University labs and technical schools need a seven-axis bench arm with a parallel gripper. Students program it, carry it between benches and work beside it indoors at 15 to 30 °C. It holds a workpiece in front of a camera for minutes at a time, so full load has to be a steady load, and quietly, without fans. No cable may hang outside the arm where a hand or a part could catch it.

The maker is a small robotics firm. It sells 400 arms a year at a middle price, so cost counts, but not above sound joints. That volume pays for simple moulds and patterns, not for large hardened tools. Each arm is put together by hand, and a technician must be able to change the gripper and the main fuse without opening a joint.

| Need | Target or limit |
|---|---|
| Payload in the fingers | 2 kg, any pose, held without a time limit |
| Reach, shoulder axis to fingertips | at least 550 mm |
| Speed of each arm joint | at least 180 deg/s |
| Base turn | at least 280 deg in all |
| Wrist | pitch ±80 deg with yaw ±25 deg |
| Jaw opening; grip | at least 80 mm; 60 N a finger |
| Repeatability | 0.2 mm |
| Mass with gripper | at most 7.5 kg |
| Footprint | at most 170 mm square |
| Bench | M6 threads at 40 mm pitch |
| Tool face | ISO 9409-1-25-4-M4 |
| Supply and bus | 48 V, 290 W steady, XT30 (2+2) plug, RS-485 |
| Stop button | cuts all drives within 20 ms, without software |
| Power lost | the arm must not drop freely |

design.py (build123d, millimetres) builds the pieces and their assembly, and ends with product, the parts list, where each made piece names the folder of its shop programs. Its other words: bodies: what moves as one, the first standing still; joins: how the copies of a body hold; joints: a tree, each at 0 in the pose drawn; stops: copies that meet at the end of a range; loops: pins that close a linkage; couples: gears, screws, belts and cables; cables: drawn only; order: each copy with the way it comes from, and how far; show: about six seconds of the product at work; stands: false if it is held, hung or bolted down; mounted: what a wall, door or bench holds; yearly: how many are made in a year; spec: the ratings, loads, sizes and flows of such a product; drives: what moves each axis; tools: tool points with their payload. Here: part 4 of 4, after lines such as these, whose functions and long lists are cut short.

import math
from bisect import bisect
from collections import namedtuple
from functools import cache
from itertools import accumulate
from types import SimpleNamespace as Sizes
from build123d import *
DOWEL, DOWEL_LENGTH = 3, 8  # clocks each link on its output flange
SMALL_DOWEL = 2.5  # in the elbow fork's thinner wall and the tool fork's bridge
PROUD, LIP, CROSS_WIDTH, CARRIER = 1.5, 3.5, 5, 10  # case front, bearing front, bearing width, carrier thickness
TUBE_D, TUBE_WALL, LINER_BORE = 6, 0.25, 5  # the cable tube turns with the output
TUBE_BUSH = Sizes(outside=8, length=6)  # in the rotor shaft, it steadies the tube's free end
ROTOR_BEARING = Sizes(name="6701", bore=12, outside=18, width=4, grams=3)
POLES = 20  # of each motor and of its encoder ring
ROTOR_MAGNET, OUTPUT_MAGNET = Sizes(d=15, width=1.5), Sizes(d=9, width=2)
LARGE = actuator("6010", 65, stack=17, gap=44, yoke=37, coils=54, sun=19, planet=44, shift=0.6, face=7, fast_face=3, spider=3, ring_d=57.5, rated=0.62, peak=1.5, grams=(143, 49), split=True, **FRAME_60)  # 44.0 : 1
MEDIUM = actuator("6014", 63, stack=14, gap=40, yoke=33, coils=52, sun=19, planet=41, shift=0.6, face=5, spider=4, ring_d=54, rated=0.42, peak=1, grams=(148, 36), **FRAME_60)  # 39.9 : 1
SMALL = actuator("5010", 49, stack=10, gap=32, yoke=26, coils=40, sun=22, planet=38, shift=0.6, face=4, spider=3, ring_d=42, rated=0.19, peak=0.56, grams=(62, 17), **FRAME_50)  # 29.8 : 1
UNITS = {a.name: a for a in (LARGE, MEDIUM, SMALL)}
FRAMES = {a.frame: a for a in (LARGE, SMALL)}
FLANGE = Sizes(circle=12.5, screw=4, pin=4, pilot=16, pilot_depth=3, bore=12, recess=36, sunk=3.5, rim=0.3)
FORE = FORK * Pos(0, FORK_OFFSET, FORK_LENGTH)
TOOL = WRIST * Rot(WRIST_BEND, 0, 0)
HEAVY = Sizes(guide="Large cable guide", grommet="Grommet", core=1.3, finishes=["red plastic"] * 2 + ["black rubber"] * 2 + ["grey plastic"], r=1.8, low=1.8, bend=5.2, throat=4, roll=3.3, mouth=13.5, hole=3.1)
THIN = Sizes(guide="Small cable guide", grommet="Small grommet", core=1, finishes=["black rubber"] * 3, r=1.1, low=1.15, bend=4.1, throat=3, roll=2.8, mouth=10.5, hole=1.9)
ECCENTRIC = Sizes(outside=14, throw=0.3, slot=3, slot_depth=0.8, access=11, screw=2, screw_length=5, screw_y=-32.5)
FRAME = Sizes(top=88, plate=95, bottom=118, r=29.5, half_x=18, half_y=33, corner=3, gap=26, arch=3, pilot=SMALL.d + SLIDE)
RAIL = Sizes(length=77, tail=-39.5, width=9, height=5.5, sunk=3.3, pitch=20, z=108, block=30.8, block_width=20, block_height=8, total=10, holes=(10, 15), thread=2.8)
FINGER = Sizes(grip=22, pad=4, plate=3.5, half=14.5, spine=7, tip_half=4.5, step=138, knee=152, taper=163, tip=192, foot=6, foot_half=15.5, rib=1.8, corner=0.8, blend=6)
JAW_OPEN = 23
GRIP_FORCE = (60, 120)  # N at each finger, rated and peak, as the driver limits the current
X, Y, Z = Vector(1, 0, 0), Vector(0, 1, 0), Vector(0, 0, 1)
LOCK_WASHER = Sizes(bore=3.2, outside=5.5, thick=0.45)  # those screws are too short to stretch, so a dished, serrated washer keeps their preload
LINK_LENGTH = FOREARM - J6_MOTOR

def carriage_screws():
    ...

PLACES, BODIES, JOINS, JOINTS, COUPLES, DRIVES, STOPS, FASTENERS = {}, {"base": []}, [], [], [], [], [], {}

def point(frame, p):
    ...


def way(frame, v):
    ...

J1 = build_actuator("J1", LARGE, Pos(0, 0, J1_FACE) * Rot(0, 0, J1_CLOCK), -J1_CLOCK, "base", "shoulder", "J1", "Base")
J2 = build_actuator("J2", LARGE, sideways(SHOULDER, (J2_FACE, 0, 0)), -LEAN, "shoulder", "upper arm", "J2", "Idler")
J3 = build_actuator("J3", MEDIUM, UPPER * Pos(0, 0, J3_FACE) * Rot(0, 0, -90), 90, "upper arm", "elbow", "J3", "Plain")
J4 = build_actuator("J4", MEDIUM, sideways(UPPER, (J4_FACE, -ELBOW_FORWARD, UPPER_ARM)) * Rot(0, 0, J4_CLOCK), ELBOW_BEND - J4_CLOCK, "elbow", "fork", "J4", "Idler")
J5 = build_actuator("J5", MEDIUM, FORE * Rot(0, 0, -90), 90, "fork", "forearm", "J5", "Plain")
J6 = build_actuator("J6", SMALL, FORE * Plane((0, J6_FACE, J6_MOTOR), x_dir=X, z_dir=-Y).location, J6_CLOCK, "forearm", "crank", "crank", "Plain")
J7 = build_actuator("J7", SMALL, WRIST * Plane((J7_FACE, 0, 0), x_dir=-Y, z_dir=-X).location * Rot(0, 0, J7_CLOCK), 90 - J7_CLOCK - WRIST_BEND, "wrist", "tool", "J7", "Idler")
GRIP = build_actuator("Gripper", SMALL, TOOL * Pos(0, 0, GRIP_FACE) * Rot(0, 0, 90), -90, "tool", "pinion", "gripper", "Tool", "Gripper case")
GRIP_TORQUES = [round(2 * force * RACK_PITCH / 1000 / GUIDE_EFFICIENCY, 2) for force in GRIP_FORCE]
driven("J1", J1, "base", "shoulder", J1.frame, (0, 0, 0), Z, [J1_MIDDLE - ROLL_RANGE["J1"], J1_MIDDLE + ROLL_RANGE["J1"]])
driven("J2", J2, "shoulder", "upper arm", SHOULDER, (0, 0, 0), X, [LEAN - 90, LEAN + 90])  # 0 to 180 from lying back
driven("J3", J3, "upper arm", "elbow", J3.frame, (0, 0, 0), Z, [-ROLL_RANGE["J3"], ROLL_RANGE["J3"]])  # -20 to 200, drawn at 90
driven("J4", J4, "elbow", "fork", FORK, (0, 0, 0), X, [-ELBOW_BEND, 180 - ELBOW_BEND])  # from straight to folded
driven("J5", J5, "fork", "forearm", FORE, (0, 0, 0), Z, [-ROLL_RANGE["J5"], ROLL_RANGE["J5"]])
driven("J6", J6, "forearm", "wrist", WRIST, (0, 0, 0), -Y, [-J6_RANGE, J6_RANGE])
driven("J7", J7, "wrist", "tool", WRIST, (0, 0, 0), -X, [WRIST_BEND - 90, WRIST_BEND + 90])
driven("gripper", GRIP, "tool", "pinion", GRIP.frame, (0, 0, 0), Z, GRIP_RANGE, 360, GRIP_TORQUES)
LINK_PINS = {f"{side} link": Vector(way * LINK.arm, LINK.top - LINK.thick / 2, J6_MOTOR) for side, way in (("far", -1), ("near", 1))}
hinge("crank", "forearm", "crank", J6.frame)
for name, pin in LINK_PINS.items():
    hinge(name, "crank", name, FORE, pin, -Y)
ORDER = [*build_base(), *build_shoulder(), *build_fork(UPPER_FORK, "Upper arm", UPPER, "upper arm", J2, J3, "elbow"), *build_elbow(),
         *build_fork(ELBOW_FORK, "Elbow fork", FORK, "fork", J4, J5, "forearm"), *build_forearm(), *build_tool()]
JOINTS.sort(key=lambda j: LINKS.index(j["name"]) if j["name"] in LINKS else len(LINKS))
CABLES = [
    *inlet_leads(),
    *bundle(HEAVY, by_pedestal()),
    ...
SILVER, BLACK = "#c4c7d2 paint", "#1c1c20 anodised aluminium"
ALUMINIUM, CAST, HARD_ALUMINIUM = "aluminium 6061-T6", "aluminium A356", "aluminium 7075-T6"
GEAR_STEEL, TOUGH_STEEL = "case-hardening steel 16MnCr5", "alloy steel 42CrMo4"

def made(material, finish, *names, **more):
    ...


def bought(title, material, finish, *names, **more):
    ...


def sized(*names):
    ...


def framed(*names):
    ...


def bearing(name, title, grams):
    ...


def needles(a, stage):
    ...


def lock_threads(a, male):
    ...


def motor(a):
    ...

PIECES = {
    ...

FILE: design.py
    **made(HARD_ALUMINIUM, SILVER, "Wrist block"),
    **made(CAST, SILVER, "Shoulder housing", "Shoulder cap", "Upper arm driven half", "Upper arm idle half", "Elbow housing", "Elbow cap", "Elbow fork driven half", "Elbow fork idle half",
           "Forearm lower half", "Forearm upper half", "Tool fork driven half", "Tool fork idle half"),
    **made("ABS", SILVER, "Cheek disc"),
    **made(ALUMINIUM, BLACK, "Gear case 6010", "Motor case 6010", "Base lid 60", "Tool lid 50", *framed("Plain lid", "Idler lid", "Output collar"), "Gripper frame"),
    **made(ALUMINIUM, BLACK, "Case 6014", **lock_threads(MEDIUM, male=False)),
    **made(ALUMINIUM, BLACK, "Case 5010", "Gripper case", **lock_threads(SMALL, male=False)),
    **made(HARD_ALUMINIUM, "aluminium", "Lock ring 6014", **lock_threads(MEDIUM, male=True)),
    **made(HARD_ALUMINIUM, "aluminium", "Lock ring 5010", **lock_threads(SMALL, male=True)),
    **made("stainless spring steel 301", "stainless steel", *framed("Carrier shim", "Shield shim"), "Carrier shim 6014"),
    **made(ALUMINIUM, "aluminium", *sized("Front shield", "Bearing retainer"), *framed("Rear shield"), "Roll hub"),
    **made(HARD_ALUMINIUM, "aluminium", *framed("Output carrier"), "Output carrier 6014", *sized("Rotor shaft"), "Crank"),
    **made(GEAR_STEEL, "steel", *sized("Planet", "Fast sun", "Slow sun"), "Planet 6010 narrow", "Link pin", "Trunnion", "Crank pin"),
    **made(TOUGH_STEEL, "steel", *sized("Ring gear", "Floating carrier")),
    **made("phosphor bronze", "bronze", "Ear bush", "Eccentric bush", "Wrist link"),
    **made("PA6", "white plastic", HEAVY.guide, THIN.guide),
    **made("aluminium 5052-H32", "aluminium", "Fuse cover"),
    **made(TOUGH_STEEL, "blackened steel", "Rack", "Gripper pinion", "Pinion hub"),
    **made("stainless steel 304", "stainless steel", *framed("Cable tube")),
    **made(CAST, "#1c1c20 paint", "Finger"),
    **made("rubber NBR", "black rubber", "Finger pad", "Grommet", "Small grommet", "Stub grommet", *framed("Lip seal")),
    **made("FR4", "green plastic", *framed("Driver board"), "Driver board 60 fused", "Inlet board"),
    **motor(LARGE), **motor(MEDIUM), **motor(SMALL),
    **{k: v for a in FRAMES.values() for k, v in {
        **bearing(f"Output bearing {a.frame}", f"crossed-roller bearing RAU{a.flange}05, {a.flange} x {a.cross} x {CROSS_WIDTH}", a.cross_grams),
        **bearing(f"Idler bearing {a.frame}", f"sealed ball bearing {a.idler.name}", a.idler.grams),
        **bought(f"nylon sleeving {TUBE_D - 2 * TUBE_WALL} x {LINER_BORE}, cut to length", "PA12", "white plastic", f"Liner {a.frame}", grams=1)}.items()},
    **bearing("Rotor bearing", f"sealed ball bearing {ROTOR_BEARING.name}", ROTOR_BEARING.grams),
    **{k: v for a in UNITS.values() for stage in a.faces for k, v in needles(a, stage).items()},
    **bought("wave washer 15.5 x 17.8 for a 6701 bearing", "spring steel", "blackened steel", "Wave washer"),
    **bought(f"polymer plain bush {TUBE_D} x {TUBE_BUSH.outside} x {TUBE_BUSH.length}", "acetal (POM)", "black plastic", "Tube bush"),
    **bought(f"encoder ring magnet 15 x 12 x 1.5, {POLES} poles", "steel", "nickel", "Rotor encoder magnet"),
    **bought(f"encoder ring magnet {OUTPUT_MAGNET.d} x {TUBE_D} x {OUTPUT_MAGNET.width}, diametral", "steel", "nickel", "Output encoder magnet"),
    **{n: {"bought": f"hardened bearing roller {n[7:]}", "material": "bearing steel 100Cr6", "finish": "steel"} for n in PLACES if n.startswith("Roller")},
    **bought(f"linear guide SRS9M with {RAIL.length} mm rail", "stainless steel 420", "stainless steel", "Guide rail", grams=25),
    **bought(f"linear guide SRS9M with {RAIL.length} mm rail", "stainless steel 420", "blackened steel", "Guide carriage", grams=16,
             threads=[{"male": False, "d": 3, "pitch": 0.5, "from": [x, FRAME.gap, z], "to": [x, FRAME.gap - RAIL.thread, z]} for x, z in carriage_screws()]),
    **bought("panel socket XT30 (2+2), 60 V 15 A", "PA6", "black plastic", "Inlet socket", grams=3),
    **bought("latching panel socket, 2 poles at 2 mm, 100 V 2 A", "PA6", "black plastic", "Stop socket", grams=1),
    "Set screw": {"bought": f"ISO4026 M{ECCENTRIC.screw}x{ECCENTRIC.screw_length}"},
    "Dowel": {"bought": f"ISO2338 {DOWEL}x{DOWEL_LENGTH}"},
    "Small dowel": {"bought": f"ISO2338 {SMALL_DOWEL}x{DOWEL_LENGTH}"},
    **bought(f"serrated lock washer M3, {LOCK_WASHER.bore} x {LOCK_WASHER.outside} x {LOCK_WASHER.thick}", "spring steel", "blackened steel", "Lock washer"),
    "Flange pin": {"bought": f"ISO2338 {FLANGE.pin}x{DOWEL_LENGTH}"},
    **{name: {"bought": standard} for name, standard in FASTENERS.items()},
}

product = {
    "name": "Seven-axis bench arm with parallel gripper",
    "yearly": 400,
    "pieces": PIECES,
    "bodies": BODIES,
    # Glue is retaining compound on metal, which lets go when heated, silicone on rubber, and tape under the cheek discs, which are prised off for service.
    # All screws go in with medium thread locker, which also seals the output flanges; it is not listed
    # Each crossed-roller outer ring is bonded, and clamped through retainer, ring gear and front shield by the lock ring or the band's screws. The gears, needles, link eyes and ear bushes run in grease.
    "joins": JOINS,
    "joints": JOINTS,
    "stops": STOPS,
    "loops": [{"between": [name, "wrist"], "at": point(FORE, pin + Z * LINK_LENGTH), "axis": way(FORE, Y)} for name, pin in LINK_PINS.items()],
    "couples": COUPLES,
    # J6's motor turns the crank, which the parallel links keep at the wrist's angle; it is listed on J6 itself
    # The gripper's motor and gears could give 15 N m: its driver holds the current to what the fingers are rated for.
    "drives": DRIVES,
    "tools": [{"on": "Gripper frame-1", "at": point(TOOL, (0, 0, FINGER.taper)), "payload_kg": 2}],
    # One rail: 48 V (24 to 60 V) from a 12.5 A bench supply, by the XT30 (2+2) socket. The arm draws up to 6 A, and 12 A for a second; of that the wrist and the gripper take 1.2 and 3 A.
    # On the inlet board it passes a slow 6 A fuse, which is changed by the cover under the plate, and the stop's transistor switch, which also starts the rail softly; there is a surge clamp on either side of the switch.
    # The fuse bears the 6 A, and twice that for a second; no lift lasts longer, so lifts and returns at full speed come to about 4 A rms. The supply's 12.5 A is 208 % of it, and opens it within a minute.
    # The switch is also a breaker: it latches off at 4 A while it is half on (a start into a short, a sunken input), and when it drops 0.6 V at the supply's 12.5 A or more. Opening the stop loop resets it.
    # Power and the RS-485 pair are chained from driver to driver, J1 to J7 and the gripper, on locking plugs. As far as J5 each pole has two 6.5 A contacts and two AWG 20 cores.
    # From there it has one 3.5 A contact and one AWG 24 core, behind a slow 3 A fuse on J5's driver, which the supply can open with four times its rating; on a dead short the breaker is first.
    # Each driver makes its own 3.3 V, feeds its motor by three leads (8 A peak on frame 60, 3.6 A on frame 50), and carries a thermistor,
    # by which it cuts the current back as the unit warms; the heat leaves through the case into the link.
    # Two 3-axis Hall sensors face each other across the axis and read both encoder rings. The rotor's 20-pole field is alike at both and the output's two-pole field opposite,
    # so their sum is the rotor's alone and their difference the output's.
    # There are no brakes and no fans. The latching stop button has two normally closed contacts. One lies in the stop socket's loop: 1 ms after it opens or its cable breaks, and 10 ms at the most,
    # the inlet board's switch cuts the rail of all eight drives, without any firmware. The other drops the supply's contactor through an undelayed safety relay, whose signal contact goes to the controller's stop input.
    # The rail's capacitors hold 0.7 J, which is 1.5 deg of J2 at its rated torque. Each driver reads the rail on a divider, and brakes by shorting its windings as it falls.
    # The gripper loses its current with the rest, and its jaws can be pushed open. The drivers wake disabled.
    # Without the rail the arm sinks: its motors feed their drivers, which short the windings and damp the joints. The supply holds the brake resistor.
    # Each actuator is shut and tested on the bench with the lead that leaves it, whose far plug is put on there, after the contacts have passed the liner.
    # That plug goes through neck, hub, idler or flange and into the next actuator's window, before the shell is closed; no lid is opened and no contact drawn on the arm.
    # Each bundle twists in a liner or under a cheek disc, between two holds; where it enters a liner it lies on a still guide.
    # At J6 it swings in a free loop, 92 long between its grommets, of which the ends of the range need 83.
    # The gripper comes off by its five radial screws, and is unplugged on the drawn-out coil. Its window shows its other socket, by which it is run on the bench.
    # A bead of silicone holds a lead on the board behind its plug, and at J1 and J5 in the liner's mouth; these and the braided sleeve of J6's loop are not drawn
    "cables": CABLES,
    "order": ORDER,
    "stands": False,
    "mounted": ["Base plate-1"],
    "show": [{"move": {"gripper": -150, "J1": -45, "J2": 55, "J4": -10, "J7": 30}, "seconds": 1.5},
             {"move": {"gripper": 30}, "seconds": 0.6},
             {"move": {"J1": 10, "J2": 20, "J3": 35, "J4": -55, "J5": 70, "J6": 25, "J7": 90}, "seconds": 1.5},
             {"move": {"J1": 60, "J2": 55, "J3": 0, "J4": -10, "J5": 0, "J6": -15, "J7": 30}, "seconds": 1.5},
             {"move": {"gripper": -150}, "seconds": 0.5},
             {"move": {"gripper": 0, "J1": 0, "J2": 0, "J4": 0, "J6": 0, "J7": 0}, "seconds": 1.2}],
    "spec": {"grams": 6650, "volts": 48, "watts": 290,
             "work": [{"drive": "gripper", "by": "motor", "out": "near jaw", "travel": JAW_OPEN + FINGER.grip, "newtons": GRIP_FORCE[0], "rated": 1000 * GRIP_TORQUES[0]}],
             "loads": [{"on": "Finger pad-1", "newtons": GRIP_FORCE[1], "way": way(TOOL, X), "at": point(TOOL, (FINGER.grip, 0, FINGER.taper))}]},
}
